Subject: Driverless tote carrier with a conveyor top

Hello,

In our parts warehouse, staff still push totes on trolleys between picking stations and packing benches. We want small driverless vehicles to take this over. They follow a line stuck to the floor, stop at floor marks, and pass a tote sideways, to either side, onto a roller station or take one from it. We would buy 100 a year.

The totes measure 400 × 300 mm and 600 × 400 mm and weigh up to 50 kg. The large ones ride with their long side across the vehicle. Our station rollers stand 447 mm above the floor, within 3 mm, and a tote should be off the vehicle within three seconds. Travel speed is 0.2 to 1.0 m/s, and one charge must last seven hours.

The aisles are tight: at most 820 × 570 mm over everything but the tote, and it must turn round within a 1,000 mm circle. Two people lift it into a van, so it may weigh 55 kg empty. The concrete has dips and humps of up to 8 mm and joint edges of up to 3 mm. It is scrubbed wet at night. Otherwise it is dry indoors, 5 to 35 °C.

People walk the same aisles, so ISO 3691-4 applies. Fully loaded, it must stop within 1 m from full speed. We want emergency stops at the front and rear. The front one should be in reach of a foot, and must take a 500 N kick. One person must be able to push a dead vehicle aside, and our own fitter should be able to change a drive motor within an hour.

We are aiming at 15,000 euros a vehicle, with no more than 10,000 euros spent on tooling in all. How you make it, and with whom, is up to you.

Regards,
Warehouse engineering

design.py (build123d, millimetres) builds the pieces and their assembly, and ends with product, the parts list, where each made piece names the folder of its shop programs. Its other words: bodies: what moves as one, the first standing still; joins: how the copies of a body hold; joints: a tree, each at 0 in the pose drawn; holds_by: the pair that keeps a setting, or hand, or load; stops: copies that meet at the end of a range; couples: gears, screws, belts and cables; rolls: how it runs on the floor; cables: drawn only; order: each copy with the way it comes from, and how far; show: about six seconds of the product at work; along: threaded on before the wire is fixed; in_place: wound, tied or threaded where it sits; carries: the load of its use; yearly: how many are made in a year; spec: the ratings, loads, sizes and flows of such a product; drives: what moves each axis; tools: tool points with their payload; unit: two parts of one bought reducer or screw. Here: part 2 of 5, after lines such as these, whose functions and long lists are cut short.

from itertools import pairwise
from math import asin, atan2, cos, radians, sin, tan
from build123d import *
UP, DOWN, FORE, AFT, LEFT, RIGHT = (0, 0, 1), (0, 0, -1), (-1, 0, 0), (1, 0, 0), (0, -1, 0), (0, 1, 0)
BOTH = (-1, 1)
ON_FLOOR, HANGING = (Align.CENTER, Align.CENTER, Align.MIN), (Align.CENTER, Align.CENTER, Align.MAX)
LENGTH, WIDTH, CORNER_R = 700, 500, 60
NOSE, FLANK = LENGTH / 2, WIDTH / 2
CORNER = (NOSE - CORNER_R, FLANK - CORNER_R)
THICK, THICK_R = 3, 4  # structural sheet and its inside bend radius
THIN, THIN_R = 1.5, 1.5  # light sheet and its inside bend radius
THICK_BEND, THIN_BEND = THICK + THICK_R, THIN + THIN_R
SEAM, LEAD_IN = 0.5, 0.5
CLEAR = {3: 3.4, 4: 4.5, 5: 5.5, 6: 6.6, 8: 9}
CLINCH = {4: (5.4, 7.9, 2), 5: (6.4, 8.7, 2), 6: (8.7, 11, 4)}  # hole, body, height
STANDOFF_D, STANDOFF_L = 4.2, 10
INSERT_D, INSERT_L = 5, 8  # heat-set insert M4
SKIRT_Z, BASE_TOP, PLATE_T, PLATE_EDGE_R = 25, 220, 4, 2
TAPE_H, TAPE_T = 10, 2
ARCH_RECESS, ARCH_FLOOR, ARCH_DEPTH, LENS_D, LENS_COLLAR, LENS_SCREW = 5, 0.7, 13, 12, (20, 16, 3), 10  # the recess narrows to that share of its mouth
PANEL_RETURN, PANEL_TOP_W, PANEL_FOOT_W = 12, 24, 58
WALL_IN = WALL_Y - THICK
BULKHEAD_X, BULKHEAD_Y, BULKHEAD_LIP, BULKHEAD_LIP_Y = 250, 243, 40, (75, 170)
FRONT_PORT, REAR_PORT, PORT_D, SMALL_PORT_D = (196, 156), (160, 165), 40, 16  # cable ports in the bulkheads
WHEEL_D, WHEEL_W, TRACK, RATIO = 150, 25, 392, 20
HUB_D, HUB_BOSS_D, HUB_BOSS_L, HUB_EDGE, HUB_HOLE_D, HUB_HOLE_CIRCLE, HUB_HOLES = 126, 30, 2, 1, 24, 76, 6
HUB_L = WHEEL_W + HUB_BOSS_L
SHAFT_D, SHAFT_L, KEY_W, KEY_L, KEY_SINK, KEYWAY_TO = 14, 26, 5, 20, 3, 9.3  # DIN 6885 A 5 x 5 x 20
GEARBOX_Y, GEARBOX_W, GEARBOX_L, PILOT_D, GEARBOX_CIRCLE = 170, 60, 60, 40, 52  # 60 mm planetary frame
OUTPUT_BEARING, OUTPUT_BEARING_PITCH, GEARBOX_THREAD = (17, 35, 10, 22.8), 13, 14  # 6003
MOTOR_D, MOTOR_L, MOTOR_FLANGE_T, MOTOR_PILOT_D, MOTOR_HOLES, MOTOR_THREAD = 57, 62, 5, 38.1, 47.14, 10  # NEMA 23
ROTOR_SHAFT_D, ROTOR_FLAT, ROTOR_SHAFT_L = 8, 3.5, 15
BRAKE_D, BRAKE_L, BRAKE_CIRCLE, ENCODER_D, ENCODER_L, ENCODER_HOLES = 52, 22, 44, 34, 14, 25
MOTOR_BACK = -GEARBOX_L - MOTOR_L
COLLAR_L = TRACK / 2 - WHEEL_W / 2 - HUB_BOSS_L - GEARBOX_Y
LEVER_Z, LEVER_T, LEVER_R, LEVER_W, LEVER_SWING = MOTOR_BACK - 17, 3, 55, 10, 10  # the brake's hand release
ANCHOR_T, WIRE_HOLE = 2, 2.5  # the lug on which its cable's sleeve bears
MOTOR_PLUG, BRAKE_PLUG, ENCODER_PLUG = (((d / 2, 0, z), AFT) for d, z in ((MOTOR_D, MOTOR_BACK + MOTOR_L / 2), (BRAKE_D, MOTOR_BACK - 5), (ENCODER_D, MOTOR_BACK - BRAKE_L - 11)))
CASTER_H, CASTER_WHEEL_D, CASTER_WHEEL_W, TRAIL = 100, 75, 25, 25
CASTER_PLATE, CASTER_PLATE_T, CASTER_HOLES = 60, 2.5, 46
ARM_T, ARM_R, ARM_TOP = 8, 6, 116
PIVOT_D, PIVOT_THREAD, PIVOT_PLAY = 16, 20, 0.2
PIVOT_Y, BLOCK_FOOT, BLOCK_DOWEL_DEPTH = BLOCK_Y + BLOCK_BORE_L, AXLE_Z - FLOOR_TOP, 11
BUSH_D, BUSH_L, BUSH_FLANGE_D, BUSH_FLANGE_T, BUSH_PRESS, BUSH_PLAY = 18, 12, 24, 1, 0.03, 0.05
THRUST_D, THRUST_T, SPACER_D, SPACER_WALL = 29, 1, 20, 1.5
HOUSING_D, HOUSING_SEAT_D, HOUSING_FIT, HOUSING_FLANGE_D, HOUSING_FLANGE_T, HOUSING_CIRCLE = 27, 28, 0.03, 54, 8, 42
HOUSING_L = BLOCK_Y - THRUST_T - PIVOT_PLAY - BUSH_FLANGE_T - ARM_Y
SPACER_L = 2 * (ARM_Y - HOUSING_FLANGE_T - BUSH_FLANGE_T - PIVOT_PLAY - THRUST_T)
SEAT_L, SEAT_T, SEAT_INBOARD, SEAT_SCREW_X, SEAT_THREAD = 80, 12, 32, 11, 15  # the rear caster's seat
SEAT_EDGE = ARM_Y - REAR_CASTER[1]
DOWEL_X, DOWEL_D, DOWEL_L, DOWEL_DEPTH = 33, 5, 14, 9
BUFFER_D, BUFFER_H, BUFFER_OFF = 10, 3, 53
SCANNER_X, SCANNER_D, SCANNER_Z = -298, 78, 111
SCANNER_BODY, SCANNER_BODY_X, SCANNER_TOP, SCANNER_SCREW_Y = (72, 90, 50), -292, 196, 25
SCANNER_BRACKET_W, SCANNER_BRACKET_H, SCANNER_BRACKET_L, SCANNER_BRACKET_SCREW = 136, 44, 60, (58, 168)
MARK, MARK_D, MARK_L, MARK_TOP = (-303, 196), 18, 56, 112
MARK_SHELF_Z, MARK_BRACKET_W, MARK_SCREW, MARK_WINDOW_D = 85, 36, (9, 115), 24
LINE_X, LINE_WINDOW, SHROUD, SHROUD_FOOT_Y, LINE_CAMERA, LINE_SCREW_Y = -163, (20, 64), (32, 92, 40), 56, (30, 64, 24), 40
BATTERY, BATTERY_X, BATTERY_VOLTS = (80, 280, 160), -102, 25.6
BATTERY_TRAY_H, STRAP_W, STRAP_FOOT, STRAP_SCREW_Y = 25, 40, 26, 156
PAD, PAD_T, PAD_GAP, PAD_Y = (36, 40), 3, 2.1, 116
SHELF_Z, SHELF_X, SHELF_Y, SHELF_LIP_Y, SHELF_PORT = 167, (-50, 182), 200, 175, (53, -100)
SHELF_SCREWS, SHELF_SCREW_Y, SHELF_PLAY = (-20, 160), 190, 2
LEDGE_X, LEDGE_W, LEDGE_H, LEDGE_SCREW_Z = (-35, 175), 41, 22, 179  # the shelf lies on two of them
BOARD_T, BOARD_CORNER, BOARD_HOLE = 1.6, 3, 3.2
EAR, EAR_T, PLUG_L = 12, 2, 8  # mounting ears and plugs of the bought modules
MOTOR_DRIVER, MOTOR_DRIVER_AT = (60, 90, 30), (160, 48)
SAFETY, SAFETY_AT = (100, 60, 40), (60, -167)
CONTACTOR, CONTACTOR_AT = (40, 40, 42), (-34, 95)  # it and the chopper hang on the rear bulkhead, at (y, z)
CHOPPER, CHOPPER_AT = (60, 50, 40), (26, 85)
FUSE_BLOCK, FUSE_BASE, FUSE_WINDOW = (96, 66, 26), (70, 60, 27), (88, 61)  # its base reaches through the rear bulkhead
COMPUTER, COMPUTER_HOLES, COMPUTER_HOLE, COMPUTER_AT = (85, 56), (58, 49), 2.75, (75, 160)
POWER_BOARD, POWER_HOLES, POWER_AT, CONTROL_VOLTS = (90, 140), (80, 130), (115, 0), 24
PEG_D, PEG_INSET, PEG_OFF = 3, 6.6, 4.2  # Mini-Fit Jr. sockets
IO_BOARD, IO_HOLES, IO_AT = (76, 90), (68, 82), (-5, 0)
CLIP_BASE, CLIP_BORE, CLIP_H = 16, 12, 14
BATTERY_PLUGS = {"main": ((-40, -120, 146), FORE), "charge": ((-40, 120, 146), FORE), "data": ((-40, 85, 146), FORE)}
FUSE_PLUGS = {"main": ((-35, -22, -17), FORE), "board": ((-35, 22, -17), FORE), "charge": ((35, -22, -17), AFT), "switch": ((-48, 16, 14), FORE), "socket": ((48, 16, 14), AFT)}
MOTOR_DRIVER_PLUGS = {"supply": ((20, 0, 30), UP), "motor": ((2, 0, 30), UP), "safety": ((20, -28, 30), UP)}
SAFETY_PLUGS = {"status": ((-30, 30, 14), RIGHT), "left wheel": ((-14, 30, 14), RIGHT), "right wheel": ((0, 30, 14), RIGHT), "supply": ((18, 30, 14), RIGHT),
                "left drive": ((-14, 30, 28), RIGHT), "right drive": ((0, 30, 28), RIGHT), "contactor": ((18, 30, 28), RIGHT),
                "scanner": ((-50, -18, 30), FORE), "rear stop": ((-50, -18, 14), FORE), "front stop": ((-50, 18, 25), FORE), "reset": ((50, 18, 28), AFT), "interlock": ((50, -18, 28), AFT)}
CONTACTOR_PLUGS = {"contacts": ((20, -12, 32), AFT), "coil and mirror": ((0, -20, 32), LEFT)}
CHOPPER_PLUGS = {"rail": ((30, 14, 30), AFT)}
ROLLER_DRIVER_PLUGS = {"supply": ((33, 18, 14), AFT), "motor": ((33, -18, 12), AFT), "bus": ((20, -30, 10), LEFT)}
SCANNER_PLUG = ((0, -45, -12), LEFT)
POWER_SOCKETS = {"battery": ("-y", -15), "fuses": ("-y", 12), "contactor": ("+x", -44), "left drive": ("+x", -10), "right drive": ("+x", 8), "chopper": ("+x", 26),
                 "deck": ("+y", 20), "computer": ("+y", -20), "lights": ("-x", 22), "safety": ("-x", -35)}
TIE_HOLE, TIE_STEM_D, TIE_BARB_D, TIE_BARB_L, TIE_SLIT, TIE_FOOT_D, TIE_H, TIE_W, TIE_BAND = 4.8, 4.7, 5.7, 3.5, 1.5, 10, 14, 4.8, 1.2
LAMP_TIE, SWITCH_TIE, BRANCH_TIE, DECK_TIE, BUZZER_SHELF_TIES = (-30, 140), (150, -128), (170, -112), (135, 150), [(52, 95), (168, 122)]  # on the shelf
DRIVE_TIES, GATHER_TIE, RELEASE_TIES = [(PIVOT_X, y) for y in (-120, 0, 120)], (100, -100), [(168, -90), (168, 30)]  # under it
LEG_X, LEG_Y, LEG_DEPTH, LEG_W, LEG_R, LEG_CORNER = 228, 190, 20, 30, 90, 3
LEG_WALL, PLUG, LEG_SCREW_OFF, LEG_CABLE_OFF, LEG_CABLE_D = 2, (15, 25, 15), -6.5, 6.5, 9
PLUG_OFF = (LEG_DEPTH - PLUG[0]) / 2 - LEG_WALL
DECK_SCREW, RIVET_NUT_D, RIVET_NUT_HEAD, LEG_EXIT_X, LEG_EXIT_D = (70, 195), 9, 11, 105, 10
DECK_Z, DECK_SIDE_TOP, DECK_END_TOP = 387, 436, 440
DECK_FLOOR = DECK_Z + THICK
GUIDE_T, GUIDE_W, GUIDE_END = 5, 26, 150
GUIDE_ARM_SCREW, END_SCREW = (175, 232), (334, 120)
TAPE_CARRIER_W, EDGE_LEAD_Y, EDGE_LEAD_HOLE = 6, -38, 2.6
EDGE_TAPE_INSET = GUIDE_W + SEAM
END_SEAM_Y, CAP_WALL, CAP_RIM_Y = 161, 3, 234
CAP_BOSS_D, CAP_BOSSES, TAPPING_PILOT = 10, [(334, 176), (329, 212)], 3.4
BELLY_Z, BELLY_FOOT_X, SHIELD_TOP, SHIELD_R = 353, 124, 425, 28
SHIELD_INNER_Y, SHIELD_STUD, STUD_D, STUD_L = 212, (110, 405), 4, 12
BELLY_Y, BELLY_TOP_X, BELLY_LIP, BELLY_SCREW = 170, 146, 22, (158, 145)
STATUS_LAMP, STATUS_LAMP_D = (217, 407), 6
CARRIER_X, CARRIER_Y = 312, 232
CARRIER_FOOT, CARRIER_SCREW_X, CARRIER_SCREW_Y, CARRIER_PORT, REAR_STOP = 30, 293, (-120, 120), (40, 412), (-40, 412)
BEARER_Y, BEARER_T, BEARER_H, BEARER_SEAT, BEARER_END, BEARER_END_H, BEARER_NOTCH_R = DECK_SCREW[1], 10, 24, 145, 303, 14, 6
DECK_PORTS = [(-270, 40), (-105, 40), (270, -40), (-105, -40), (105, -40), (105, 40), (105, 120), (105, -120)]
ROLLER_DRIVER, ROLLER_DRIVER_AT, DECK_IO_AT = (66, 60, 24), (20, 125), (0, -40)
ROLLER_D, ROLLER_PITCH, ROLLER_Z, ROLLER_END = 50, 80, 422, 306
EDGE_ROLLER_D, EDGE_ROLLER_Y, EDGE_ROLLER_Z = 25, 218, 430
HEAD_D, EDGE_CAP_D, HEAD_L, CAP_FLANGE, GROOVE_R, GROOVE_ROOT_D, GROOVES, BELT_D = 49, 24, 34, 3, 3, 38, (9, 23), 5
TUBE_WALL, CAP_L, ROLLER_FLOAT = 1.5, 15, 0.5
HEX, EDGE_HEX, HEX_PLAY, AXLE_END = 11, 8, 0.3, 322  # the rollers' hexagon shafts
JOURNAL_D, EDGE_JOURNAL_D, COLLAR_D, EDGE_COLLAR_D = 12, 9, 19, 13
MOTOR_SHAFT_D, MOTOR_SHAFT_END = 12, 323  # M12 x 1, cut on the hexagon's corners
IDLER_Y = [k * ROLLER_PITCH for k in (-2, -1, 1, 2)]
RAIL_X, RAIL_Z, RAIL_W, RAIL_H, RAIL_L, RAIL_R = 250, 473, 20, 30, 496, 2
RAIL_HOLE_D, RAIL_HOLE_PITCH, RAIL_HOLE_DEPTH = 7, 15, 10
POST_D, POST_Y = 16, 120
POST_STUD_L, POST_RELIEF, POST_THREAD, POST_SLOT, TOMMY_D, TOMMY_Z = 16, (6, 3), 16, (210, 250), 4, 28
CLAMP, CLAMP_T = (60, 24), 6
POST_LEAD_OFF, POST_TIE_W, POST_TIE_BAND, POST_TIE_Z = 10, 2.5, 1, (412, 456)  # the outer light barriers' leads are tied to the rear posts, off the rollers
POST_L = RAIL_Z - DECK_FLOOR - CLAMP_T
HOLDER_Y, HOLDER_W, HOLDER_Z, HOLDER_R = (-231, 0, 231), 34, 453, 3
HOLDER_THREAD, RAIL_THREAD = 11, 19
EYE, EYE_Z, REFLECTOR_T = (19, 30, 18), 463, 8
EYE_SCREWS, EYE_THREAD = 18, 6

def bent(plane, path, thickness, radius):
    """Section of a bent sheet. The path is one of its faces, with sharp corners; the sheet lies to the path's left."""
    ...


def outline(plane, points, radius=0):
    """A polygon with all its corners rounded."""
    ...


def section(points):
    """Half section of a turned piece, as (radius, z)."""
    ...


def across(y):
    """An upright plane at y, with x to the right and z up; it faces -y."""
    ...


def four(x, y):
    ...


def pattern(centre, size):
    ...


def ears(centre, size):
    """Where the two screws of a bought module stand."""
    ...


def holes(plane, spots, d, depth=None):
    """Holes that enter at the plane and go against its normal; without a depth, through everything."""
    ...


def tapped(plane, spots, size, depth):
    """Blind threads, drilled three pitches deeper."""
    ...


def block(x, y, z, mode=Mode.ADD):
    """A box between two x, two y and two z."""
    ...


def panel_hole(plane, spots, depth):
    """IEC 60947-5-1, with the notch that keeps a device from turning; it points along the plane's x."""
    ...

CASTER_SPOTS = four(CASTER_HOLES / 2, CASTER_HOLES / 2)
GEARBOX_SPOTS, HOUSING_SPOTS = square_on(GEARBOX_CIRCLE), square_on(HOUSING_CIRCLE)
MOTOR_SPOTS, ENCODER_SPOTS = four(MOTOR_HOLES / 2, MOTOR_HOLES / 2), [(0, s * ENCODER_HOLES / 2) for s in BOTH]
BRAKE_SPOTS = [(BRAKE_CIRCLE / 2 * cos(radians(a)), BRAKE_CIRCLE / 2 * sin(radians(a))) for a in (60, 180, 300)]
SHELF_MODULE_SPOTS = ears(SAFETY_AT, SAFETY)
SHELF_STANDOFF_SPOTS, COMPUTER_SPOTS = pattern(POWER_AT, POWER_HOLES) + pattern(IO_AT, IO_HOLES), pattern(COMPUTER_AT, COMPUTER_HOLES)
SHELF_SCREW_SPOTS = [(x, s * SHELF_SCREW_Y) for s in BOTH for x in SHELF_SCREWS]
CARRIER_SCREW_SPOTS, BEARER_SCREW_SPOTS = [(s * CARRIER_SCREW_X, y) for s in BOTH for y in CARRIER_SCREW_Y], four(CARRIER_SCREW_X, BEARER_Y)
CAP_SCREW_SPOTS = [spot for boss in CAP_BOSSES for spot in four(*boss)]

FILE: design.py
def make_pivot_housing():
    """Takes a bush at each end. z = 0 is the flange's face on the arm."""
    bore, seat, body, flange, back = BUSH_D / 2, (HOUSING_SEAT_D - HOUSING_FIT) / 2, HOUSING_D / 2, HOUSING_FLANGE_D / 2, -HOUSING_FLANGE_T
    with BuildPart() as housing:
        revolve(section([(bore + LEAD_IN, back), (flange, back), (flange, 0), (seat, 0), (seat, ARM_T), (body, ARM_T + 2 * LEAD_IN), (body, HOUSING_L - LEAD_IN), (body - LEAD_IN, HOUSING_L),
                         (bore + LEAD_IN, HOUSING_L), (bore, HOUSING_L - LEAD_IN), (bore, back + LEAD_IN)]), Axis.Z)
        holes(Plane.XY, HOUSING_SPOTS, CLEAR[5])
    return housing.part


def make_pivot_spacer():
    return tube(SPACER_D, SPACER_D - 2 * SPACER_WALL, SPACER_L)


def make_caster_seat():
    """Flat bar, dowelled to the arm's tail at its +y end. Origin in its underside, on the caster's axis."""
    end = Plane((0, SEAT_EDGE, SEAT_T / 2), AFT, RIGHT)
    with BuildPart() as seat:
        block((-SEAT_L / 2, SEAT_L / 2), (-SEAT_INBOARD, SEAT_EDGE), (0, SEAT_T))
        holes(Plane.XY, CASTER_SPOTS, 6)
        tapped(end, [(s * SEAT_SCREW_X, 0) for s in BOTH], 6, SEAT_THREAD)
        holes(end, [(s * DOWEL_X, 0) for s in BOTH], DOWEL_D, DOWEL_DEPTH)
    return seat.part


# ================================================================ mounts in the base
def make_scanner_bracket():
    """The scanner hangs under its arm. Origin on the bulkhead's face, level with the scanner's top."""
    with BuildPart() as bracket:
        extrude(bent(Plane.XZ, [(0, -SCANNER_BRACKET_H), (0, THICK), (-SCANNER_BRACKET_L, THICK)], THICK, THICK_R), SCANNER_BRACKET_W / 2, both=True)
        holes(Plane.XY, [(SCANNER_BODY_X + BULKHEAD_X, s * SCANNER_SCREW_Y) for s in BOTH], CLEAR[5])
        with BuildSketch(Plane.YZ):  # slots to level the scan plane
            with Locations(*[(s * SCANNER_BRACKET_SCREW[0], SCANNER_BRACKET_SCREW[1] - SCANNER_TOP) for s in BOTH]):
                SlotCenterToCenter(3, CLEAR[5], rotation=90)
        extrude(amount=-THICK, mode=Mode.SUBTRACT)
    return bracket.part


def make_mark_bracket():
    reach = MARK[0] + BULKHEAD_X
    with BuildPart() as bracket:
        extrude(bent(Plane.XZ, [(reach - MARK_BRACKET_W / 2, 0), (0, 0), (0, MARK_SCREW[1] - MARK_SHELF_Z + 8)], THIN, THIN_R), MARK_BRACKET_W / 2, both=True)
        holes(Plane.XY, [(reach, 0)], MARK_D + 0.5)
        holes(Plane.YZ, [(s * MARK_SCREW[0], MARK_SCREW[1] - MARK_SHELF_Z) for s in BOTH], CLEAR[4])
    return bracket.part


def make_camera_shroud():
    """Keeps daylight off the patch of floor that the line camera reads."""
    with BuildPart() as shroud:
        with BuildSketch():
            RectangleRounded(SHROUD[0], SHROUD[1], 4)
        extrude(amount=SHROUD[2])
        with BuildSketch():
            SlotCenterToCenter(2 * SHROUD_FOOT_Y, 18, rotation=90)
        extrude(amount=THICK)
        with BuildSketch():
            RectangleRounded(LINE_WINDOW[0] + 6, LINE_WINDOW[1] + 4, 2)
        extrude(amount=SHROUD[2], mode=Mode.SUBTRACT)
        holes(Plane.XY, [(0, s * SHROUD_FOOT_Y) for s in BOTH], CLEAR[4])
        holes(Plane.XY.offset(SHROUD[2]), [(0, s * LINE_SCREW_Y) for s in BOTH], TAPPING_PILOT, 14)
    return shroud.part


def make_battery_tray():
    half = BATTERY[0] / 2 + SEAM + THIN
    with BuildPart() as tray:
        extrude(bent(Plane.XZ, [(-half, BATTERY_TRAY_H), (-half, 0), (half, 0), (half, BATTERY_TRAY_H)], THIN, THIN_R), BATTERY[1] / 2 + STRAP_FOOT, both=True)
        holes(Plane.XY, [(0, s * STRAP_SCREW_Y) for s in BOTH], CLEAR[5])
    return tray.part


def make_battery_strap():
    half, top = BATTERY[1] / 2 + SEAM, BATTERY[2] + 2 * PAD_GAP
    with BuildPart() as strap:
        path = [(-half - STRAP_FOOT, 0), (-half, 0), (-half, top), (half, top), (half, 0), (half + STRAP_FOOT, 0)]
        extrude(bent(Plane.YZ, path, THIN, THIN_R), STRAP_W / 2, both=True)
        holes(Plane.XY, [(0, s * STRAP_SCREW_Y) for s in BOTH], CLEAR[5])
    return strap.part


def make_battery_pad():
    """Foam, under and over each end of the pack; the strap squeezes it by 30 per cent."""
    with BuildPart() as pad:
        with BuildSketch():
            RectangleRounded(*PAD, 4)
        extrude(amount=PAD_T)
    return pad.part


def make_shelf_ledge():
    """Angle on a chassis wall. Origin in the wall's inner face, level with the shelf's underside; it stands toward -y."""
    length, reach = LEDGE_X[1] - LEDGE_X[0], [x - sum(LEDGE_X) / 2 for x in SHELF_SCREWS]
    with BuildPart() as ledge:
        extrude(bent(Plane.YZ, [(-LEDGE_W, -THIN), (0, -THIN), (0, LEDGE_H - THIN)], THIN, THIN_R), length / 2, both=True)
        holes(Plane.XZ, [(x, LEDGE_SCREW_Z - SHELF_Z) for x in reach], CLEAR[4])
        holes(Plane.XY, [(x, SHELF_SCREW_Y - WALL_IN) for x in reach], CLINCH[4][0])
    return ledge.part


def make_electronics_shelf():
    """Lies on the ledges, over the motors; its slots take up the walls' spacing. Origin in its underside, over the axle."""
    front, rear = SHELF_X
    with BuildPart() as shelf:
        block((front + THIN_BEND + THIN, rear - THIN_BEND - THIN), (-SHELF_Y, SHELF_Y), (0, THIN))
        extrude(bent(Plane.XZ, [(rear, THIN - PANEL_RETURN), (rear, THIN), (front, THIN), (front, THIN - PANEL_RETURN)], THIN, THIN_R), SHELF_LIP_Y, both=True)
        with BuildSketch():
            with Locations(*SHELF_SCREW_SPOTS):
                SlotCenterToCenter(SHELF_PLAY, CLEAR[4], rotation=90)
        extrude(amount=THIN, mode=Mode.SUBTRACT)
        holes(Plane.XY, [*[(LAMP_TIE[0], s * LAMP_TIE[1]) for s in BOTH], SWITCH_TIE, BRANCH_TIE, DECK_TIE, *BUZZER_SHELF_TIES, *DRIVE_TIES, GATHER_TIE, *RELEASE_TIES], TIE_HOLE)
        holes(Plane.XY, SHELF_STANDOFF_SPOTS + COMPUTER_SPOTS, STANDOFF_D)
        holes(Plane.XY, SHELF_MODULE_SPOTS, CLINCH[4][0])
        holes(Plane.XY, [SHELF_PORT], PORT_D)
    return shelf.part


def board(size, screws, pegs=()):
    with BuildPart() as laminate:
        with BuildSketch():
            RectangleRounded(*size, BOARD_CORNER)
        extrude(amount=BOARD_T)
        holes(Plane.XY, pattern((0, 0), screws), BOARD_HOLE)
        if pegs:
            holes(Plane.XY, pegs, PEG_D)
    return laminate.part


def make_power_board():
    x, y = (size / 2 - PEG_INSET for size in POWER_BOARD)
    pegs = [(x, POWER_SOCKETS[name][1]) for name in ("left drive", "right drive", "chopper")]
    pegs += [spot for s in BOTH for spot in ((POWER_SOCKETS["deck"][1] + s * PEG_OFF, y), (POWER_SOCKETS["fuses"][1] + 2 * s * PEG_OFF, -y))]
    return board(POWER_BOARD, POWER_HOLES, pegs)


def make_light_and_sensor_board():
    return board(IO_BOARD, IO_HOLES)


# ================================================================ legs
def make_leg_hoop():
    """Two legs bent from one tube; they join under the deck. Its outboard side is +y."""
    top = DECK_Z - BASE_TOP
    with BuildPart() as hoop:
        with BuildLine(Plane.XZ) as centre:
            FilletPolyline((-LEG_X, 0), (-LEG_X, top - LEG_DEPTH / 2), (LEG_X, top - LEG_DEPTH / 2), (LEG_X, 0), radius=LEG_R)
        with BuildSketch():
            with Locations((-LEG_X, 0)):
                RectangleRounded(LEG_DEPTH, LEG_W, LEG_CORNER)
                RectangleRounded(LEG_DEPTH - 2 * LEG_WALL, LEG_W - 2 * LEG_WALL, LEG_CORNER - LEG_WALL, mode=Mode.SUBTRACT)
        sweep(path=centre.wire())
        with Locations(*[(s * DECK_SCREW[0], DECK_SCREW[1] - LEG_Y, top) for s in BOTH]):
            CounterSinkHole(RIVET_NUT_D / 2, RIVET_NUT_HEAD / 2, 2 * LEG_WALL, 90)
        holes(across(-LEG_W / 2), [(LEG_EXIT_X, top - LEG_DEPTH / 2)], LEG_EXIT_D, 2 * LEG_WALL)
    return hoop.part


def make_leg_plug():
    """Goes into the tube with play, and is welded lying against one wall. Origin on the leg's axis."""
    with BuildPart() as plug:
        with Locations((PLUG_OFF, 0)):
            Box(*PLUG, align=ON_FLOOR)
        fillet(plug.edges().filter_by(Axis.Z), LEG_CORNER - LEG_WALL)
        holes(Plane.XY, [(0, LEG_SCREW_OFF)], 8)
        holes(Plane.XY, [(0, LEG_CABLE_OFF)], LEG_CABLE_D)
    return plug.part


# ================================================================ deck frame
def make_deck_pan():
    """Floor and both sides in one blank. Origin in the middle of its underside."""
    wall_end, top, relief = CORNER[0] - THICK, DECK_SIDE_TOP - DECK_Z, FLANK - THICK_BEND - THIN
    with BuildPart() as pan:
        with BuildSketch():
            RectangleRounded(LENGTH, WIDTH, CORNER_R)
            Rectangle(2 * CORNER[0], WIDTH, mode=Mode.SUBTRACT)
            Rectangle(2 * CORNER[0], 2 * relief)
        extrude(amount=THICK)
        extrude(bent(Plane.YZ, [(-FLANK, top), (-FLANK, 0), (FLANK, 0), (FLANK, top)], THICK, THICK_R), wall_end, both=True)
        holes(Plane.XY, four(wall_end + THICK / 2, relief), THICK)  # the bend reliefs end round
        holes(across(-FLANK), [(STATUS_LAMP[0], STATUS_LAMP[1] - DECK_Z)], STATUS_LAMP_D + 0.2, THICK)
        with BuildSketch():  # the rails are set in these slots
            with Locations(*four(sum(POST_SLOT) / 2, POST_Y)):
                SlotCenterToCenter(POST_SLOT[1] - POST_SLOT[0], CLEAR[6])
        extrude(amount=THICK, mode=Mode.SUBTRACT)
        holes(Plane.XY, four(*DECK_SCREW), CLEAR[6])
        holes(Plane.XY, CARRIER_SCREW_SPOTS + BEARER_SCREW_SPOTS, CLEAR[5])
        holes(Plane.XY, four(*END_SCREW) + CAP_SCREW_SPOTS, CLEAR[4])
        holes(Plane.XZ, [(s * SHIELD_STUD[0], SHIELD_STUD[1] - DECK_Z) for s in BOTH], CLEAR[4])
        holes(Plane.XY, four(*GUIDE_ARM_SCREW) + four(*BELLY_SCREW), CLINCH[4][0])
        holes(Plane.XY, DECK_PORTS, SMALL_PORT_D)
    return pan.part


def carrier(motor_end):
    """Angle whose hexagon holes keep the rollers' shafts from turning. Its inner face is at x = 0, its foot runs toward -x."""
    with BuildPart() as angle:
        extrude(bent(Plane.XZ, [(THICK - CARRIER_FOOT, 0), (THICK, 0), (THICK, DECK_END_TOP - DECK_FLOOR)], THICK, THICK_R), CARRIER_Y, both=True)
        holes(Plane.XY, [(CARRIER_SCREW_X - CARRIER_X, y) for y in CARRIER_SCREW_Y], CLINCH[5][0])
        holes(Plane.XY, [(CARRIER_SCREW_X - CARRIER_X, s * BEARER_Y) for s in BOTH], CLEAR[5])
        with BuildSketch(Plane.YZ):
            for flats, z, places in ((HEX, ROLLER_Z, [*IDLER_Y, 0]), (EDGE_HEX, EDGE_ROLLER_Z, [-EDGE_ROLLER_Y, EDGE_ROLLER_Y])):
                with Locations(*[(y, z - DECK_FLOOR) for y in places]):
                    RegularPolygon((flats + HEX_PLAY) / 2, 6, major_radius=False, rotation=90)
        extrude(amount=THICK, mode=Mode.SUBTRACT)
        if motor_end:
            holes(Plane.YZ, [(y, z - DECK_FLOOR) for y, z in (CARRIER_PORT, REAR_STOP)], SMALL_PORT_D)
    return angle.part


def make_front_carrier():
    return carrier(False)


def make_rear_carrier():
    return carrier(True)


def bearer_plate():
    """Stands on the deck's floor over a hoop, and its ends hold up the carriers' feet. The status lamp's lead runs through a notch. Origin in the middle of its underside."""
    half = [(BEARER_SEAT, 0), (BEARER_SEAT + THICK, THICK), (BEARER_END, THICK), (BEARER_END, BEARER_END_H), (BEARER_SEAT, BEARER_H)]
    with BuildPart() as plate:
        with BuildSketch(Plane.XZ):
            Polygon(*half, *[(-x, z) for x, z in half[::-1]], align=None)
            with Locations(*[(s * STATUS_LAMP[0], 0) for s in BOTH]):
                Circle(BEARER_NOTCH_R, mode=Mode.SUBTRACT)
        extrude(amount=BEARER_T / 2, both=True)
    return plate.part


def make_deck_bearer():
    with BuildPart() as bearer:
        add(bearer_plate())
        holes(Plane.XY, [(s * DECK_SCREW[0], 0) for s in BOTH], CLEAR[6])
        holes(Plane.XY, [(s * CARRIER_SCREW_X, 0) for s in BOTH], 5)
    return bearer.part


def make_deck_end_cover():
    """A channel that closes the deck's end. Its outer face is at x = 0."""
    top, depth = DECK_END_TOP - DECK_FLOOR, NOSE - CARRIER_X - THICK - SEAM
    with BuildPart() as cover:
        extrude(bent(Plane.XZ, [(END_SCREW[0] - NOSE - 8, 0), (0, 0), (0, top), (-depth, top)], THIN, THIN_R), END_SEAM_Y - SEAM, both=True)
        holes(Plane.XY.offset(THIN), [(END_SCREW[0] - NOSE, s * END_SCREW[1]) for s in BOTH], CLINCH[4][0], THIN)
    return cover.part


def make_rear_end_cover():
    """It carries the second stop button, in reach from behind, from both sides and from the rollers."""
    with BuildPart() as cover:
        add(make_deck_end_cover())
        panel_hole(Plane((0, 0, 0), UP, AFT), [(REAR_STOP[1] - DECK_FLOOR, -REAR_STOP[0])], THIN)
    return cover.part


def make_right_corner_cap():
    """Rear right and front left corner of the deck. Origin at the centre of its radius."""
    top, start, end = DECK_END_TOP - DECK_FLOOR, END_SEAM_Y + SEAM - CORNER[1], SEAM - THICK
    with BuildPart() as cap:
        with BuildSketch() as plan:
            Polygon((CORNER_R, start), (CORNER_R, CORNER_R), (end, CORNER_R), (end, start), align=None)
            fillet(plan.vertices().sort_by_distance((CORNER_R, CORNER_R))[0], CORNER_R)
        extrude(amount=top)
        fillet([e for e in cap.edges().group_by(Axis.Z)[-1] if e.center().X > end + 1e-3 and e.center().Y > start + 1e-3], THIN_BEND)
        with BuildSketch():
            RectangleRounded(2 * (CORNER_R - CAP_WALL), 2 * (CORNER_R - CAP_WALL), CORNER_R - CAP_WALL - 0.1)
            with Locations((0, start)):
                Rectangle(2 * (CORNER_R - CAP_WALL), -2 * start)
        extrude(amount=top - CAP_WALL, mode=Mode.SUBTRACT)
        block((end, CARRIER_X + THICK + SEAM - CORNER[0]), (start, CAP_RIM_Y - CORNER[1]), (0, top), Mode.SUBTRACT)
        bosses = [(x - CORNER[0], y - CORNER[1]) for x, y in CAP_BOSSES]
        with Locations(*bosses):
            Cylinder(CAP_BOSS_D / 2, top - CAP_WALL, align=ON_FLOOR)
        holes(Plane.XY.offset(14), bosses, TAPPING_PILOT, 14)
    return cap.part


def make_left_corner_cap():
    return mirror(make_right_corner_cap(), Plane.XZ)

def make_edge_light_guide():
    """Blue acrylic under one end of the deck, lit from its inner edge."""
    with BuildPart() as guide:
        with BuildSketch():
            RectangleRounded(LENGTH, WIDTH, CORNER_R)
            RectangleRounded(LENGTH - 2 * GUIDE_W, WIDTH - 2 * GUIDE_W, CORNER_R - GUIDE_W, mode=Mode.SUBTRACT)
            with Locations((GUIDE_END + SEAM, 0)):
                Rectangle(LENGTH, LENGTH, align=(Align.MAX, Align.CENTER), mode=Mode.SUBTRACT)
        extrude(amount=GUIDE_T)
        holes(Plane.XY, [(x, s * y) for x, y in [END_SCREW, GUIDE_ARM_SCREW, *CAP_BOSSES] for s in BOTH], CLEAR[4])
    return guide.part


def inside_the_guide(inset, thickness):
    """Section of a band that follows a light guide's inner edge."""
    x, y, end = NOSE - inset, FLANK - inset, GUIDE_END + GUIDE_T
    return bent(Plane.XY, [(end, -y), (x, -y), (x, y), (end, y)], thickness, CORNER_R - inset - thickness)


def make_tape_carrier():
    """Glued under the deck. The blue tape sticks on its outer edge, and shines into the light guide."""
    with BuildPart() as rib:
        extrude(inside_the_guide(EDGE_TAPE_INSET + TAPE_T, TAPE_CARRIER_W), GUIDE_T)
        holes(Plane.YZ, [(EDGE_LEAD_Y, GUIDE_T / 2)], EDGE_LEAD_HOLE)
    return rib.part


def make_side_shield():
    """Hides the hoop's top, and laps over the deck's side; three returns close it below. Origin at the deck's lower edge; outboard is +y."""
    low, top, inner, gap = BELLY_Z - DECK_Z, SHIELD_TOP - DECK_Z, SHIELD_INNER_Y - FLANK, THIN
    slope = atan2(-GUIDE_T - low, GUIDE_END - BELLY_FOOT_X)
    foot, shoulder = Vector(BELLY_FOOT_X - THIN_BEND * tan(slope / 2), low + THIN_BEND), Vector(GUIDE_END, THIN_BEND / cos(slope) - GUIDE_T)
    with BuildPart() as shield:
        with BuildSketch(across(THIN)) as face:
            Polygon((0, foot.Y), foot, shoulder, (GUIDE_END, top), (0, top), align=None)
            fillet(face.vertices().sort_by_distance((GUIDE_END, top))[0], SHIELD_R)
        extrude(amount=THIN)
        for start, way, length in (((0, 0, low), Vector(AFT), foot.X - gap),
                                   (Vector(BELLY_FOOT_X, 0, low) + Vector(cos(slope), 0, sin(slope)) * 2 * gap, Vector(cos(slope), 0, sin(slope)), (shoulder - foot).length - 5 * gap)):
            extrude(bent(Plane(start, x_dir=RIGHT, z_dir=way), [(inner, 0), (THIN, 0), (THIN, THIN_BEND + THIN)], THIN, THIN_R), length)
        mirror(about=Plane.YZ)
        holes(Plane.XZ, [(s * SHIELD_STUD[0], SHIELD_STUD[1] - DECK_Z) for s in BOTH], STUD_D)
    return shield.part


def make_belly_pan():
    """Carries the deck's electronics between the hoops. Origin in the middle of its underside."""
    top, lip = DECK_Z - BELLY_Z - THIN, BELLY_TOP_X + BELLY_LIP
    with BuildPart() as pan:
        path = [(-lip, top), (-BELLY_TOP_X, top), (-BELLY_FOOT_X, 0), (BELLY_FOOT_X, 0), (BELLY_TOP_X, top), (lip, top)]
        extrude(bent(Plane.XZ, path, THIN, THIN_R), BELLY_Y, both=True)
        holes(Plane.XY, four(*BELLY_SCREW), CLEAR[4])
        holes(Plane.XY, pattern(DECK_IO_AT, IO_HOLES), STANDOFF_D)
        holes(Plane.XY, ears(ROLLER_DRIVER_AT, ROLLER_DRIVER), CLINCH[4][0])
    return pan.part


# ================================================================ rails
def make_rail():
    """Flat bar along y. Origin in the middle of its underside."""
    with BuildPart() as rail:
        with BuildSketch(Plane.XZ):
            RectangleRounded(RAIL_W, RAIL_H, RAIL_R, align=(Align.CENTER, Align.MIN))
        extrude(amount=RAIL_L / 2, both=True)
        for side in BOTH:
            holes(Plane((0, side * RAIL_L / 2, RAIL_H / 2), UP, (0, side, 0)), [(s * RAIL_HOLE_PITCH / 2, 0) for s in BOTH], RAIL_HOLE_D, RAIL_HOLE_DEPTH)
        tapped(Plane.XY.offset(RAIL_H), [(0, y) for y in HOLDER_Y], 4, HOLDER_THREAD)
        tapped(Plane((0, 0, 0), AFT, DOWN), [(0, s * POST_Y) for s in BOTH], 8, RAIL_THREAD)
    return rail.part


def make_rail_post():
    r, top, stud, (neck_d, neck_l) = POST_D / 2, POST_L, 4, POST_RELIEF
    with BuildPart() as post:
        revolve(section([(0, 0), (r - LEAD_IN, 0), (r, LEAD_IN), (r, top - LEAD_IN), (r - LEAD_IN, top), (neck_d / 2, top), (neck_d / 2, top + neck_l), (stud, top + neck_l),
                         (stud, top + POST_STUD_L - 1), (stud - 1, top + POST_STUD_L), (0, top + POST_STUD_L)]), Axis.Z)
        tapped(Plane((0, 0, 0), z_dir=DOWN), [(0, 0)], 6, POST_THREAD)
        holes(Plane.XZ, [(0, TOMMY_Z)], TOMMY_D)  # for the bar that screws it into the rail
    return post.part


def make_post_clamp():
    """One lies on the deck's floor under each post, and one beneath it: they spread a push on the rail."""
    with BuildPart() as clamp:
        with BuildSketch():
            RectangleRounded(*CLAMP, 4)
        extrude(amount=CLAMP_T)
        Hole(CLEAR[6] / 2)
    return clamp.part


def make_sensor_holder():
    """Hooks over a rail and hangs down its outer face. Origin on the rail's top."""
    top = RAIL_Z + RAIL_H
    with BuildPart() as holder:
        extrude(bent(Plane.XZ, [(-RAIL_W / 2 + 1, 0), (RAIL_W / 2, 0), (RAIL_W / 2, HOLDER_Z - top)], THIN, THIN_R), HOLDER_W / 2, both=True)
        fillet(holder.edges().filter_by(Axis.X).group_by(Axis.Z)[0], HOLDER_R)
        holes(Plane.XY, [(0, 0)], CLEAR[4])
        holes(Plane.YZ, [(s * EYE_SCREWS / 2, EYE_Z - top) for s in BOTH], CLEAR[3])
    return holder.part


# ================================================================ standard parts
def screw(head, d, length, key, key_depth):
    """head: its half section, from the bearing face up to the axis."""
    with BuildPart() as bolt:
        revolve(section([(0, -length), (0.4 * d, -length), (d / 2, 0.1 * d - length), (d / 2, 0), *head]), Axis.Z)
        with BuildSketch(Plane.XY.offset(head[-1][1])):
            RegularPolygon(key / 2, 6, major_radius=False)
        extrude(amount=-key_depth, mode=Mode.SUBTRACT)
    return bolt.part


def make_cap_screw(d, length):  # ISO 4762
    r, key = {3: (2.75, 2.5), 4: (3.5, 3), 5: (4.25, 4), 6: (5, 5), 8: (6.5, 6)}[d]
    return screw([(r, 0), (r, 0.9 * d), (0.9 * r, d), (0, d)], d, length, key, 0.55 * d)


def make_button_screw(d, length):  # ISO 7380
    r, key, h = *{2.5: (2.35, 1.5), 3: (2.85, 2), 4: (3.8, 2.5), 5: (4.75, 3), 6: (5.25, 4), 8: (7, 5)}[d], 0.55 * d
    return screw([(r, 0), (r, 0.15 * h), (0.9 * r, 0.4 * h), (0.7 * r, 0.75 * h), (0.46 * r, h), (0, h)], d, length, key, 0.6 * h)


def make_tapping_screw(d, length):
    r, h = 0.95 * d, 0.83 * d
    return screw([(r, 0), (r, 0.58 * h), (0.65 * r, h), (0, h)], d, length, 0.6 * d, 0.5 * h)


def make_clinch_nut(d):
    shank, body, height = CLINCH[d]
    return turned([(d / 2, -0.9), (shank / 2, -0.9), (shank / 2, 0), (body / 2, 0), (body / 2, height), (d / 2, height)])


def turned(points):
    with BuildPart() as part:
        revolve(section(points), Axis.Z)
    return part.part


def tube(outside, bore, length):
    with BuildPart() as pipe:
        with BuildSketch():
            Circle(outside / 2)
            Circle(bore / 2, mode=Mode.SUBTRACT)
        extrude(amount=length)
    return pipe.part


def make_hex_nut(d, flats, height):
    with BuildPart() as nut:
        with BuildSketch():
            RegularPolygon(flats / 2, 6, major_radius=False)
            Circle(d / 2, mode=Mode.SUBTRACT)
        extrude(amount=height)
    return nut.part


def make_lock_nut():  # ISO 10511 M4
    with BuildPart() as nut:
        add(make_hex_nut(4, 7, 3.2))
        revolve(section([(2, 3.2), (3.3, 3.2), (2.8, 5), (2, 5)]), Axis.Z)
    return nut.part


def make_rivet_nut():
    """Countersunk M6; z = 0 is its flush face."""
    r, head = RIVET_NUT_D / 2, RIVET_NUT_HEAD / 2  # once set, it has a bulge under the tube's wall
    return turned([(3, 0), (3, -12), (r, -12), (r, r - head), (head, 0)])


def make_dowel(d, length):  # ISO 2338
    r, edge = d / 2, d / 10
    return turned([(0, 0), (r - edge, 0), (r, edge), (r, length - edge), (r - edge, length), (0, length)])


def make_insert():
    return turned([(2, 0), (2, -INSERT_L), (INSERT_D / 2, -INSERT_L), (INSERT_D / 2, 0)])


def make_buffer():
    r = BUFFER_D / 2
    return turned([(0, 0), (0, -BUFFER_H), (r - 0.8, -BUFFER_H), (r, 0.8 - BUFFER_H), (r, 0)])


def make_pivot_bush():
    """z = 0 is under its flange."""
    bore, r, flange, end = (PIVOT_D + BUSH_PLAY) / 2, (BUSH_D + BUSH_PRESS) / 2, BUSH_FLANGE_D / 2, BUSH_FLANGE_T - BUSH_L
    return turned([(bore, end), (r - 0.3, end), (r, end + LEAD_IN), (r, 0), (flange, 0), (flange, BUSH_FLANGE_T), (bore, BUSH_FLANGE_T)])


def make_pivot_shaft():
    r, end = PIVOT_D / 2, PIVOT_Y
    with BuildPart() as shaft:
        revolve(section([(0, -end), (r - LEAD_IN, -end), (r, LEAD_IN - end), (r, end - LEAD_IN), (r - LEAD_IN, end), (0, end)]), Axis.Z)
        for side in BOTH:
            holes(Plane((0, 0, side * end), z_dir=(0, 0, side)), [(0, 0)], 8, PIVOT_THREAD)
    return shaft.part


def make_grommet(hole, wall, sheet=THICK):
    """Snaps into a sheet that lies from z = 0 upward."""
    r, bore, rim, barb = hole / 2, hole / 2 - wall, hole / 2 + 2, 0.6
    return turned([(bore, -THIN), (r - barb, -THIN), (r + barb, 0), (r, 0), (r, sheet), (rim, sheet), (rim, sheet + THIN), (bore, sheet + THIN)])


def make_cable_bush():
    """Snaps through top plate and leg plug, and grips the leg's cable; z = 0 is the face of its flange."""
    r, bore, grip, barb = LEG_CABLE_D / 2, 3, PLATE_T + PLUG[2], 0.6
    return turned([(bore, -THIN), (r + 1, -THIN), (r + 1, 0), (r, 0), (r, grip), (r + barb, grip), (r - barb, grip + THIN), (bore, grip + THIN)])


def make_cable_clip():
    """Its ring opens; the cables run along x."""
    with BuildPart() as clip:
        Box(CLIP_BASE, CLIP_BASE, 2, align=ON_FLOOR)
        Box(6, 4, CLIP_H, align=ON_FLOOR)
        with Locations((0, 0, CLIP_H)):
            Cylinder(CLIP_BORE / 2 + THIN, 6, rotation=(0, 90, 0))
        holes(Plane.YZ, [(0, CLIP_H)], CLIP_BORE)
    return clip.part


def make_cable_tie(bore, sheet):
    """Its arrowhead snaps through a hole, and the leads run along x."""
    stem, tip = TIE_STEM_D / 2, -sheet - TIE_BARB_L
    with BuildPart() as tie:
        revolve(section([(0, tip), (stem - LEAD_IN, tip), (TIE_BARB_D / 2, -sheet), (stem, -sheet), (stem, 0), (TIE_FOOT_D / 2, 0), (TIE_FOOT_D / 2, 2), (0, 2)]), Axis.Z)
        Box(TIE_SLIT, TIE_FOOT_D, -tip, align=HANGING, mode=Mode.SUBTRACT)
        Box(TIE_W, 4, TIE_H, align=ON_FLOOR)
        with Locations((0, 0, TIE_H)):
            Cylinder(bore / 2 + TIE_BAND, TIE_W, rotation=(0, 90, 0))
        holes(Plane.YZ, [(0, TIE_H)], bore)
    return tie.part


def make_post_tie():
    """Drawn up round a post and the lead that runs down its +y side."""
    post, loop = POST_D / 2, POST_LEAD_OFF - POST_D / 2
    lean = asin((post - loop) / POST_LEAD_OFF)
    with BuildPart() as tie:
        for band, mode in ((POST_TIE_BAND, Mode.ADD), (0, Mode.SUBTRACT)):
            (x0, y0), (x1, y1) = (((r + band) * cos(lean), y + (r + band) * sin(lean)) for r, y in ((post, 0), (loop, POST_LEAD_OFF)))
            with BuildSketch():
                with BuildLine():
                    ThreePointArc((-x0, y0), (0, -post - band), (x0, y0))
                    Line((x0, y0), (x1, y1))
                    ThreePointArc((x1, y1), (0, POST_LEAD_OFF + loop + band), (-x1, y1))
                    Line((-x1, y1), (-x0, y0))
                make_face()
            extrude(amount=POST_TIE_W, mode=mode)
    return tie.part


def make_inner_ring(bearing):
    return tube(bearing[3], bearing[0], bearing[2])


def make_outer_ring(bearing):
    return tube(bearing[1], bearing[3] + 0.2, bearing[2])


def make_key():
    with BuildPart() as key:
        with BuildSketch(Plane.YZ):
            SlotOverall(KEY_L, KEY_W, rotation=90)
        extrude(amount=KEY_W)
    return key.part


def make_belt():
    """Round belt over two neighbouring rollers."""
    r = (GROOVE_ROOT_D + BELT_D) / 2
    with BuildPart() as belt:
        with BuildLine(Plane.YZ) as loop:
            Line((0, r), (ROLLER_PITCH, r))
            ThreePointArc((ROLLER_PITCH, r), (ROLLER_PITCH + r, 0), (ROLLER_PITCH, -r))
            Line((ROLLER_PITCH, -r), (0, -r))
            ThreePointArc((0, -r), (-r, 0), (0, r))
        with BuildSketch(Plane.XZ):
            with Locations((0, r)):
                Circle(BELT_D / 2)
        sweep(path=loop.wire())
    return belt.part


# ================================================================ drive units: z = 0 is the gearbox's flange face, +z the output, +x up
def plug(point, way, size=12):
    """A socket with its keyed plug, standing out from a unit's face."""
    with Locations(Plane(point, z_dir=way).offset(-2)):
        Box(size, size, PLUG_L + 2, align=ON_FLOOR)


def make_gearbox_housing():
    seat, width = OUTPUT_BEARING[1] / 2, OUTPUT_BEARING[2]
    inner, pilot = -OUTPUT_BEARING_PITCH - width, (MOTOR_PILOT_D + 0.06) / 2
    with BuildPart() as housing:
        with BuildSketch():
            RectangleRounded(GEARBOX_W, GEARBOX_W, 8)
        extrude(amount=-GEARBOX_L)
        Cylinder((PILOT_D - 0.04) / 2, 5, align=ON_FLOOR)
        revolve(section([(0, 5), (15, 5), (15, 0), (seat, 0), (seat, -width), (16, -width), (16, inner + width), (seat, inner + width), (seat, inner), (16, inner), (16, inner - 1), (24, inner - 1),
                         (24, 4 - GEARBOX_L), (pilot, 4 - GEARBOX_L), (pilot, -GEARBOX_L), (0, -GEARBOX_L)]), Axis.Z, mode=Mode.SUBTRACT)
        holes(Plane.XY, GEARBOX_SPOTS, 5, GEARBOX_THREAD)
        holes(Plane.XY.offset(MOTOR_THREAD - GEARBOX_L), MOTOR_SPOTS, 4, MOTOR_THREAD)
    return housing.part


def make_gearbox_output():
    """Second-stage planet carrier with the keyed shaft."""
    r, collar, tip, shoulder = (SHAFT_D - 0.02) / 2, OUTPUT_BEARING[0] / 2, COLLAR_L + SHAFT_L, -OUTPUT_BEARING_PITCH - OUTPUT_BEARING[2]
    with BuildPart() as shaft:
        revolve(section([(0, -28), (5.1, -28), (5.1, -40), (23, -40), (23, shoulder - 2), (11, shoulder - 2), (11, shoulder), (collar, shoulder), (collar, COLLAR_L), (r, COLLAR_L),
                         (r, tip - LEAD_IN), (r - LEAD_IN, tip), (0, tip)]), Axis.Z)
        with BuildSketch(Plane.YZ.offset(SHAFT_D / 2 - KEY_SINK)):
            with Locations((0, COLLAR_L + SHAFT_L / 2)):
                SlotOverall(KEY_L, KEY_W, rotation=90)
        extrude(amount=KEY_W, mode=Mode.SUBTRACT)
        holes(Plane.XY.offset(tip), [(0, 0)], 5, GEARBOX_THREAD)
    return shaft.part


def flatted(z):
    """Section of the motor's shaft ends."""
    with BuildSketch(Plane.XY.offset(z)) as shape:
        Circle(ROTOR_SHAFT_D / 2)
        with Locations((ROTOR_FLAT, 0)):
            Rectangle(ROTOR_SHAFT_D, ROTOR_SHAFT_D, align=(Align.MIN, Align.CENTER), mode=Mode.SUBTRACT)
    return shape.sketch


def make_gearbox_input():
    """First planetary stage, on the motor's shaft; it carries the second stage's sun."""
    with BuildPart() as stage:
        revolve(section([(0, 5 - GEARBOX_L), (23, 5 - GEARBOX_L), (23, -40.2), (5, -40.2), (5, -29), (0, -29)]), Axis.Z)
        extrude(flatted(-GEARBOX_L), ROTOR_SHAFT_L + 1, mode=Mode.SUBTRACT)
    return stage.part


def make_shaft_seal():
    return tube(30, OUTPUT_BEARING[0] + 0.1, 5)


def make_motor_stator():
    front, bore, pilot = -GEARBOX_L, (ROTOR_SHAFT_D + 0.06) / 2, MOTOR_PILOT_D / 2
    with BuildPart() as stator:
        revolve(section([(bore, front + 1.6), (bore, front - 8), (16, front - 8), (16, MOTOR_BACK + 8), (bore, MOTOR_BACK + 8), (bore, MOTOR_BACK), (MOTOR_D / 2 - 0.5, MOTOR_BACK),
                         (MOTOR_D / 2 - 0.5, front), (pilot, front), (pilot, front + 1.6)]), Axis.Z)
        with BuildSketch(Plane.XY.offset(front)):
            RectangleRounded(MOTOR_D, MOTOR_D, 4)
            Circle(bore, mode=Mode.SUBTRACT)
        extrude(amount=-MOTOR_FLANGE_T)
        plug(*MOTOR_PLUG, 16)
        holes(Plane.XY.offset(front), MOTOR_SPOTS, CLEAR[4])
        holes(Plane.XY.offset(MOTOR_BACK + MOTOR_THREAD), BRAKE_SPOTS, 3, MOTOR_THREAD)
    return stator.part


def make_motor_rotor():
    front, back, r = -GEARBOX_L - 8.5, MOTOR_BACK + 8.5, ROTOR_SHAFT_D / 2
    with BuildPart() as rotor:
        revolve(section([(0, MOTOR_BACK), (r, MOTOR_BACK), (r, back), (15.5, back), (15.5, front), (r, front), (r, 3 - GEARBOX_L), (0, 3 - GEARBOX_L)]), Axis.Z)
        extrude(flatted(-GEARBOX_L), ROTOR_SHAFT_L)
        extrude(flatted(MOTOR_BACK), 4 - BRAKE_L - ENCODER_L)
    return rotor.part


def make_motor_brake():
    back = MOTOR_BACK - BRAKE_L
    with BuildPart() as brake:
        revolve(section([(8, MOTOR_BACK), (8, MOTOR_BACK - 2), (19, MOTOR_BACK - 2), (19, MOTOR_BACK - 7), (8, MOTOR_BACK - 7), (8, back), (BRAKE_D / 2, back), (BRAKE_D / 2, MOTOR_BACK)]), Axis.Z)
        plug(*BRAKE_PLUG, 8)
        block((BRAKE_D / 2 - 2, LEVER_R + LEVER_W / 2), (-LEVER_W / 2, LEVER_W / 2), (MOTOR_BACK, MOTOR_BACK - ANCHOR_T))
        holes(Plane.XY, [(LEVER_R, 0)], WIRE_HOLE)
        for side in BOTH:  # for the pins of the hand release
            holes(Plane((0, side * BRAKE_D / 2, LEVER_Z), z_dir=(0, side, 0)), [(0, 0)], LEVER_T + 0.1, 5)
        holes(Plane.XY.offset(MOTOR_BACK), BRAKE_SPOTS, CLEAR[3])
        holes(Plane.XY.offset(back + MOTOR_THREAD), ENCODER_SPOTS, 3, MOTOR_THREAD)
    return brake.part


def make_brake_lever():
    """A yoke over the brake; drawn toward the motor, it lifts the armature."""
    inside = BRAKE_D / 2 + 1.5
    with BuildPart() as lever:
        with BuildSketch(Plane.XY.offset(LEVER_Z)):
            Circle(inside + 6)
            with Locations((-LEVER_T, 0)):
                Rectangle(BRAKE_D, 2 * BRAKE_D, align=(Align.MAX, Align.CENTER), mode=Mode.SUBTRACT)
            with Locations(((LEVER_R + inside) / 2, 0)):
                SlotCenterToCenter(LEVER_R - inside, LEVER_W)
            Circle(inside, mode=Mode.SUBTRACT)
            with Locations((LEVER_R, 0)):
                Circle(WIRE_HOLE / 2, mode=Mode.SUBTRACT)
        extrude(amount=LEVER_T / 2, both=True)
        with Locations(*[(0, s * BRAKE_D / 2, LEVER_Z) for s in BOTH]):
            Cylinder(LEVER_T / 2 - 0.05, 8, rotation=(90, 0, 0))
    return lever.part


def shaft_disc(z, d, thickness, hub_l):
    with BuildPart() as disc:
        revolve(section([(0, z), (d / 2, z), (d / 2, z - thickness), (6.5, z - thickness), (6.5, z - hub_l), (0, z - hub_l)]), Axis.Z)
        extrude(flatted(z), -hub_l, mode=Mode.SUBTRACT)
    return disc.part


def make_brake_disc():
    return shaft_disc(MOTOR_BACK - 2.2, 36, 4.6, 12)


def make_motor_encoder():
    front, back = MOTOR_BACK - BRAKE_L, MOTOR_BACK - BRAKE_L - ENCODER_L
    with BuildPart() as encoder:
        revolve(section([(5, front), (5, front - 2), (10, front - 2), (10, back + 2), (0, back + 2), (0, back), (ENCODER_D / 2, back), (ENCODER_D / 2, front)]), Axis.Z)
        plug(*ENCODER_PLUG, 6)
        holes(Plane.XY.offset(front), ENCODER_SPOTS, CLEAR[3])
    return encoder.part


def make_encoder_disc():
    return shaft_disc(MOTOR_BACK - BRAKE_L - 2.5, 19, 1, 7)


def make_wheel_hub():
    """The drive wheel's core. z = 0 is the boss's face, which bears on the shaft's collar."""
    bore, boss, rim, edge = SHAFT_D / 2, HUB_BOSS_D / 2, HUB_D / 2, HUB_EDGE
    with BuildPart() as hub:
        revolve(section([(bore + LEAD_IN, 0), (boss - edge, 0), (boss, edge), (boss, HUB_BOSS_L), (rim, HUB_BOSS_L), (rim, HUB_L), (bore, HUB_L), (bore, LEAD_IN)]), Axis.Z)
        block((0, KEYWAY_TO), (-KEY_W / 2, KEY_W / 2), (0, HUB_L), Mode.SUBTRACT)
        with PolarLocations(HUB_HOLE_CIRCLE / 2, HUB_HOLES):
            Hole(HUB_HOLE_D / 2)
    return hub.part


def make_tyre():
    """The tread, cast on the core and bonded to it all over."""
    with BuildPart() as tyre:
        Cylinder(WHEEL_D / 2, WHEEL_W, align=ON_FLOOR)
        fillet(tyre.edges().filter_by(GeomType.CIRCLE), 4)
        Hole(HUB_D / 2)
    return tyre.part


# ================================================================ swivel caster: z = 0 is the top of its plate
def make_caster_plate():
    with BuildPart() as plate:
        with BuildSketch():
            RectangleRounded(CASTER_PLATE, CASTER_PLATE, 6)
        extrude(amount=-CASTER_PLATE_T)
        revolve(section([(0, 0), (0, -19), (12, -19), (12, -16.1), (6, -16.1), (6, -8), (23, -8), (23, 0)]), Axis.Z)
        holes(Plane.XY, CASTER_SPOTS, CLEAR[6])
    return plate.part


def make_caster_fork():
    axle, inner = CASTER_WHEEL_D / 2 - CASTER_H, CASTER_WHEEL_W / 2 + 0.5
    with BuildPart() as fork:
        revolve(section([(6.05, -8.05), (6.05, -16), (24, -16), (24, -8.05)]), Axis.Z)
        for y in (-inner, inner + CASTER_PLATE_T):
            extrude(outline(across(y), [(-17, -14), (TRAIL - 8, axle - 8), (TRAIL + 12, axle - 8), (17, -14)], 3), CASTER_PLATE_T)
        with Locations((TRAIL, 0, axle)):
            Cylinder(4, 2 * (inner + CASTER_PLATE_T + 1), rotation=(90, 0, 0))
    return fork.part


def make_caster_wheel():
    with BuildPart() as wheel:
        Cylinder(CASTER_WHEEL_D / 2, CASTER_WHEEL_W)
        fillet(wheel.edges().filter_by(GeomType.CIRCLE), 5)
        Hole(4.04)
    return wheel.part


# ================================================================ conveyor rollers: z = 0 is the front end, and each runs toward -z
def roller_tube(d, end_d, head_l, journal_d, grooves=()):
    """Tube with its bearing ends."""
    r, inside, end, bore = d / 2, d / 2 - TUBE_WALL, -2 * ROLLER_END, (journal_d + 0.06) / 2
    front = -max(head_l, CAP_L)
    with BuildPart() as roller:
        revolve(section([(bore, 0), (bore, front), (inside, front), (inside, end + CAP_L), (bore, end + CAP_L), (bore, end), (end_d / 2, end), (end_d / 2, end + CAP_FLANGE),
                         (r, end + CAP_FLANGE), (r, -head_l), (end_d / 2, -head_l), (end_d / 2, 0)]), Axis.Z)
        if grooves:
            with BuildSketch(Plane.XZ):
                with Locations(*[(GROOVE_ROOT_D / 2, -z) for z in grooves]):
                    SlotOverall(r, 2 * GROOVE_R, align=(Align.MIN, Align.CENTER))
            revolve(axis=Axis.Z, mode=Mode.SUBTRACT)
    return roller.part


def make_roller_tube():
    return roller_tube(ROLLER_D, HEAD_D, HEAD_L, JOURNAL_D, GROOVES)


def make_edge_roller_tube():
    return roller_tube(EDGE_ROLLER_D, EDGE_CAP_D, CAP_FLANGE, EDGE_JOURNAL_D)


def roller_shaft(flats, journal_d, collar_d):
    """Its ends are sprung: pushed in, they let the roller out of the carriers. The inner races stop it between them, with some float."""
    r, collar, out, end = journal_d / 2, collar_d / 2, CARRIER_X - ROLLER_FLOAT - ROLLER_END, -2 * ROLLER_END
    with BuildPart() as shaft:
        revolve(section([(0, end - out), (collar, end - out), (collar, end - 0.2), (r, end - 0.2), (r, 0.2), (collar, 0.2), (collar, out), (0, out)]), Axis.Z)
        for plane in (Plane.XY.offset(out), Plane((0, 0, end - out), AFT, DOWN)):
            with BuildSketch(plane):
                RegularPolygon(flats / 2, 6, major_radius=False)
            extrude(amount=AXLE_END - ROLLER_END - out)
            chamfer(shaft.faces().sort_by(Axis(plane.origin, plane.z_dir))[-1].edges(), LEAD_IN)
    return shaft.part


def make_roller_shaft():
    return roller_shaft(HEX, JOURNAL_D, COLLAR_D)


def make_edge_roller_shaft():
    return roller_shaft(EDGE_HEX, EDGE_JOURNAL_D, EDGE_COLLAR_D)


def make_motor_roller_drive():
    """Fixed shaft with motor, brake and gear. The cable leaves through its threaded end, where a nut draws the collar against the carrier."""
    r, end, motor, face = JOURNAL_D / 2, -2 * ROLLER_END, ROLLER_D / 2 - TUBE_WALL - 1, -ROLLER_END - CARRIER_X
    near, far = end + CAP_L + 5, end + 320
    with BuildPart() as drive:
        add(make_roller_shaft())
        block((-COLLAR_D, COLLAR_D), (-COLLAR_D, COLLAR_D), (face + 2 * ROLLER_FLOAT, face - COLLAR_D), Mode.SUBTRACT)
        revolve(section([(0, face), (COLLAR_D / 2, face), (COLLAR_D / 2, end - 0.2), (r, end - 0.2), (r, near), (motor, near), (motor, far), (0, far)]), Axis.Z)
        with BuildSketch(Plane.XY.offset(face)):
            RegularPolygon(HEX / 2, 6, major_radius=False)
            Circle(MOTOR_SHAFT_D / 2, mode=Mode.INTERSECT)
        extrude(amount=CARRIER_X - MOTOR_SHAFT_END)
    return drive.part


# ================================================================ electrical units
def module(size, plugs):
    """A housing with two mounting ears and its plugs."""
    with BuildPart() as unit:
        Box(*size, align=ON_FLOOR)
        chamfer(unit.edges().group_by(Axis.Z)[-1], 2)
        Box(size[0] + 2 * EAR, 16, EAR_T, align=ON_FLOOR)
        holes(Plane.XY, ears((0, 0), size), CLEAR[4])
        for point, way in plugs.values():
            plug(point, way)
    return unit.part


def make_motor_driver():
    return module(MOTOR_DRIVER, MOTOR_DRIVER_PLUGS)


def make_fuse_block():
    """The fuses stand under its clear cover, toward +z; its long side runs along x."""
    with BuildPart() as fuses:
        add(module(FUSE_BLOCK, {}))
        Box(*FUSE_BASE, align=HANGING)
        for point, way in FUSE_PLUGS.values():
            plug(point, way)
    return fuses.part


def make_chopper():
    return module(CHOPPER, CHOPPER_PLUGS)


def make_safety_controller():
    return module(SAFETY, SAFETY_PLUGS)


def make_contactor():
    return module(CONTACTOR, CONTACTOR_PLUGS)


def make_roller_driver():
    return module(ROLLER_DRIVER, ROLLER_DRIVER_PLUGS)


def make_computer():
    with BuildPart() as computer:
        with BuildSketch():
            RectangleRounded(*COMPUTER, 3)
        extrude(amount=BOARD_T)
        Box(36, 34, 6, align=ON_FLOOR)
        with GridLocations(6.8, 0, 6, 1):
            Box(2, 34, 18, align=ON_FLOOR)
        block((-COMPUTER[0] / 2, -COMPUTER[0] / 2 + 17), (-18, 18), (0, 20))
        block((-12, 24), (-COMPUTER[1] / 2, -COMPUTER[1] / 2 + 6), (0, 10))
        block((COMPUTER[0] / 2 - 8, COMPUTER[0] / 2), (2, 14), (0, 10))
        holes(Plane.XY, pattern((0, 0), COMPUTER_HOLES), COMPUTER_HOLE)
    return computer.part


def make_battery():
    with BuildPart() as pack:
        Box(*BATTERY, align=ON_FLOOR)
        fillet(pack.edges(), 4)
        for point, way in BATTERY_PLUGS.values():
            plug(point, way, 16)
    return pack.part


def make_scanner():
    """Hangs head down; the origin is on its top, between the screws."""
    head = SCANNER_X - SCANNER_BODY_X
    with BuildPart() as scanner:
        Box(*SCANNER_BODY, align=HANGING)
        fillet(scanner.edges().filter_by(Axis.Z), 12)
        with Locations((head, 0, -SCANNER_BODY[2])):
            Cone(SCANNER_D / 2 - 3, SCANNER_D / 2, SCANNER_TOP - SCANNER_BODY[2] - SCANNER_Z, align=HANGING)
        fillet(scanner.edges().sort_by(Axis.Z)[0], 3)
        plug(*SCANNER_PLUG)
        holes(Plane.XY, [(0, s * SCANNER_SCREW_Y) for s in BOTH], 5, 10)
    return scanner.part


def make_front_camera():
    """Board camera; z = 0 is its board's face, the lens points along +z."""
    with BuildPart() as camera:
        Box(28, 28, 3, align=HANGING)
        revolve(section([(0, 0), (LENS_D / 2, 0), (LENS_D / 2, 11), (LENS_D / 2 - 1.5, 11), (LENS_D / 2 - 2, 10), (0, 11)]), Axis.Z)
        holes(Plane.XY, [(-LENS_SCREW, s * LENS_SCREW) for s in BOTH], 2.4)
    return camera.part
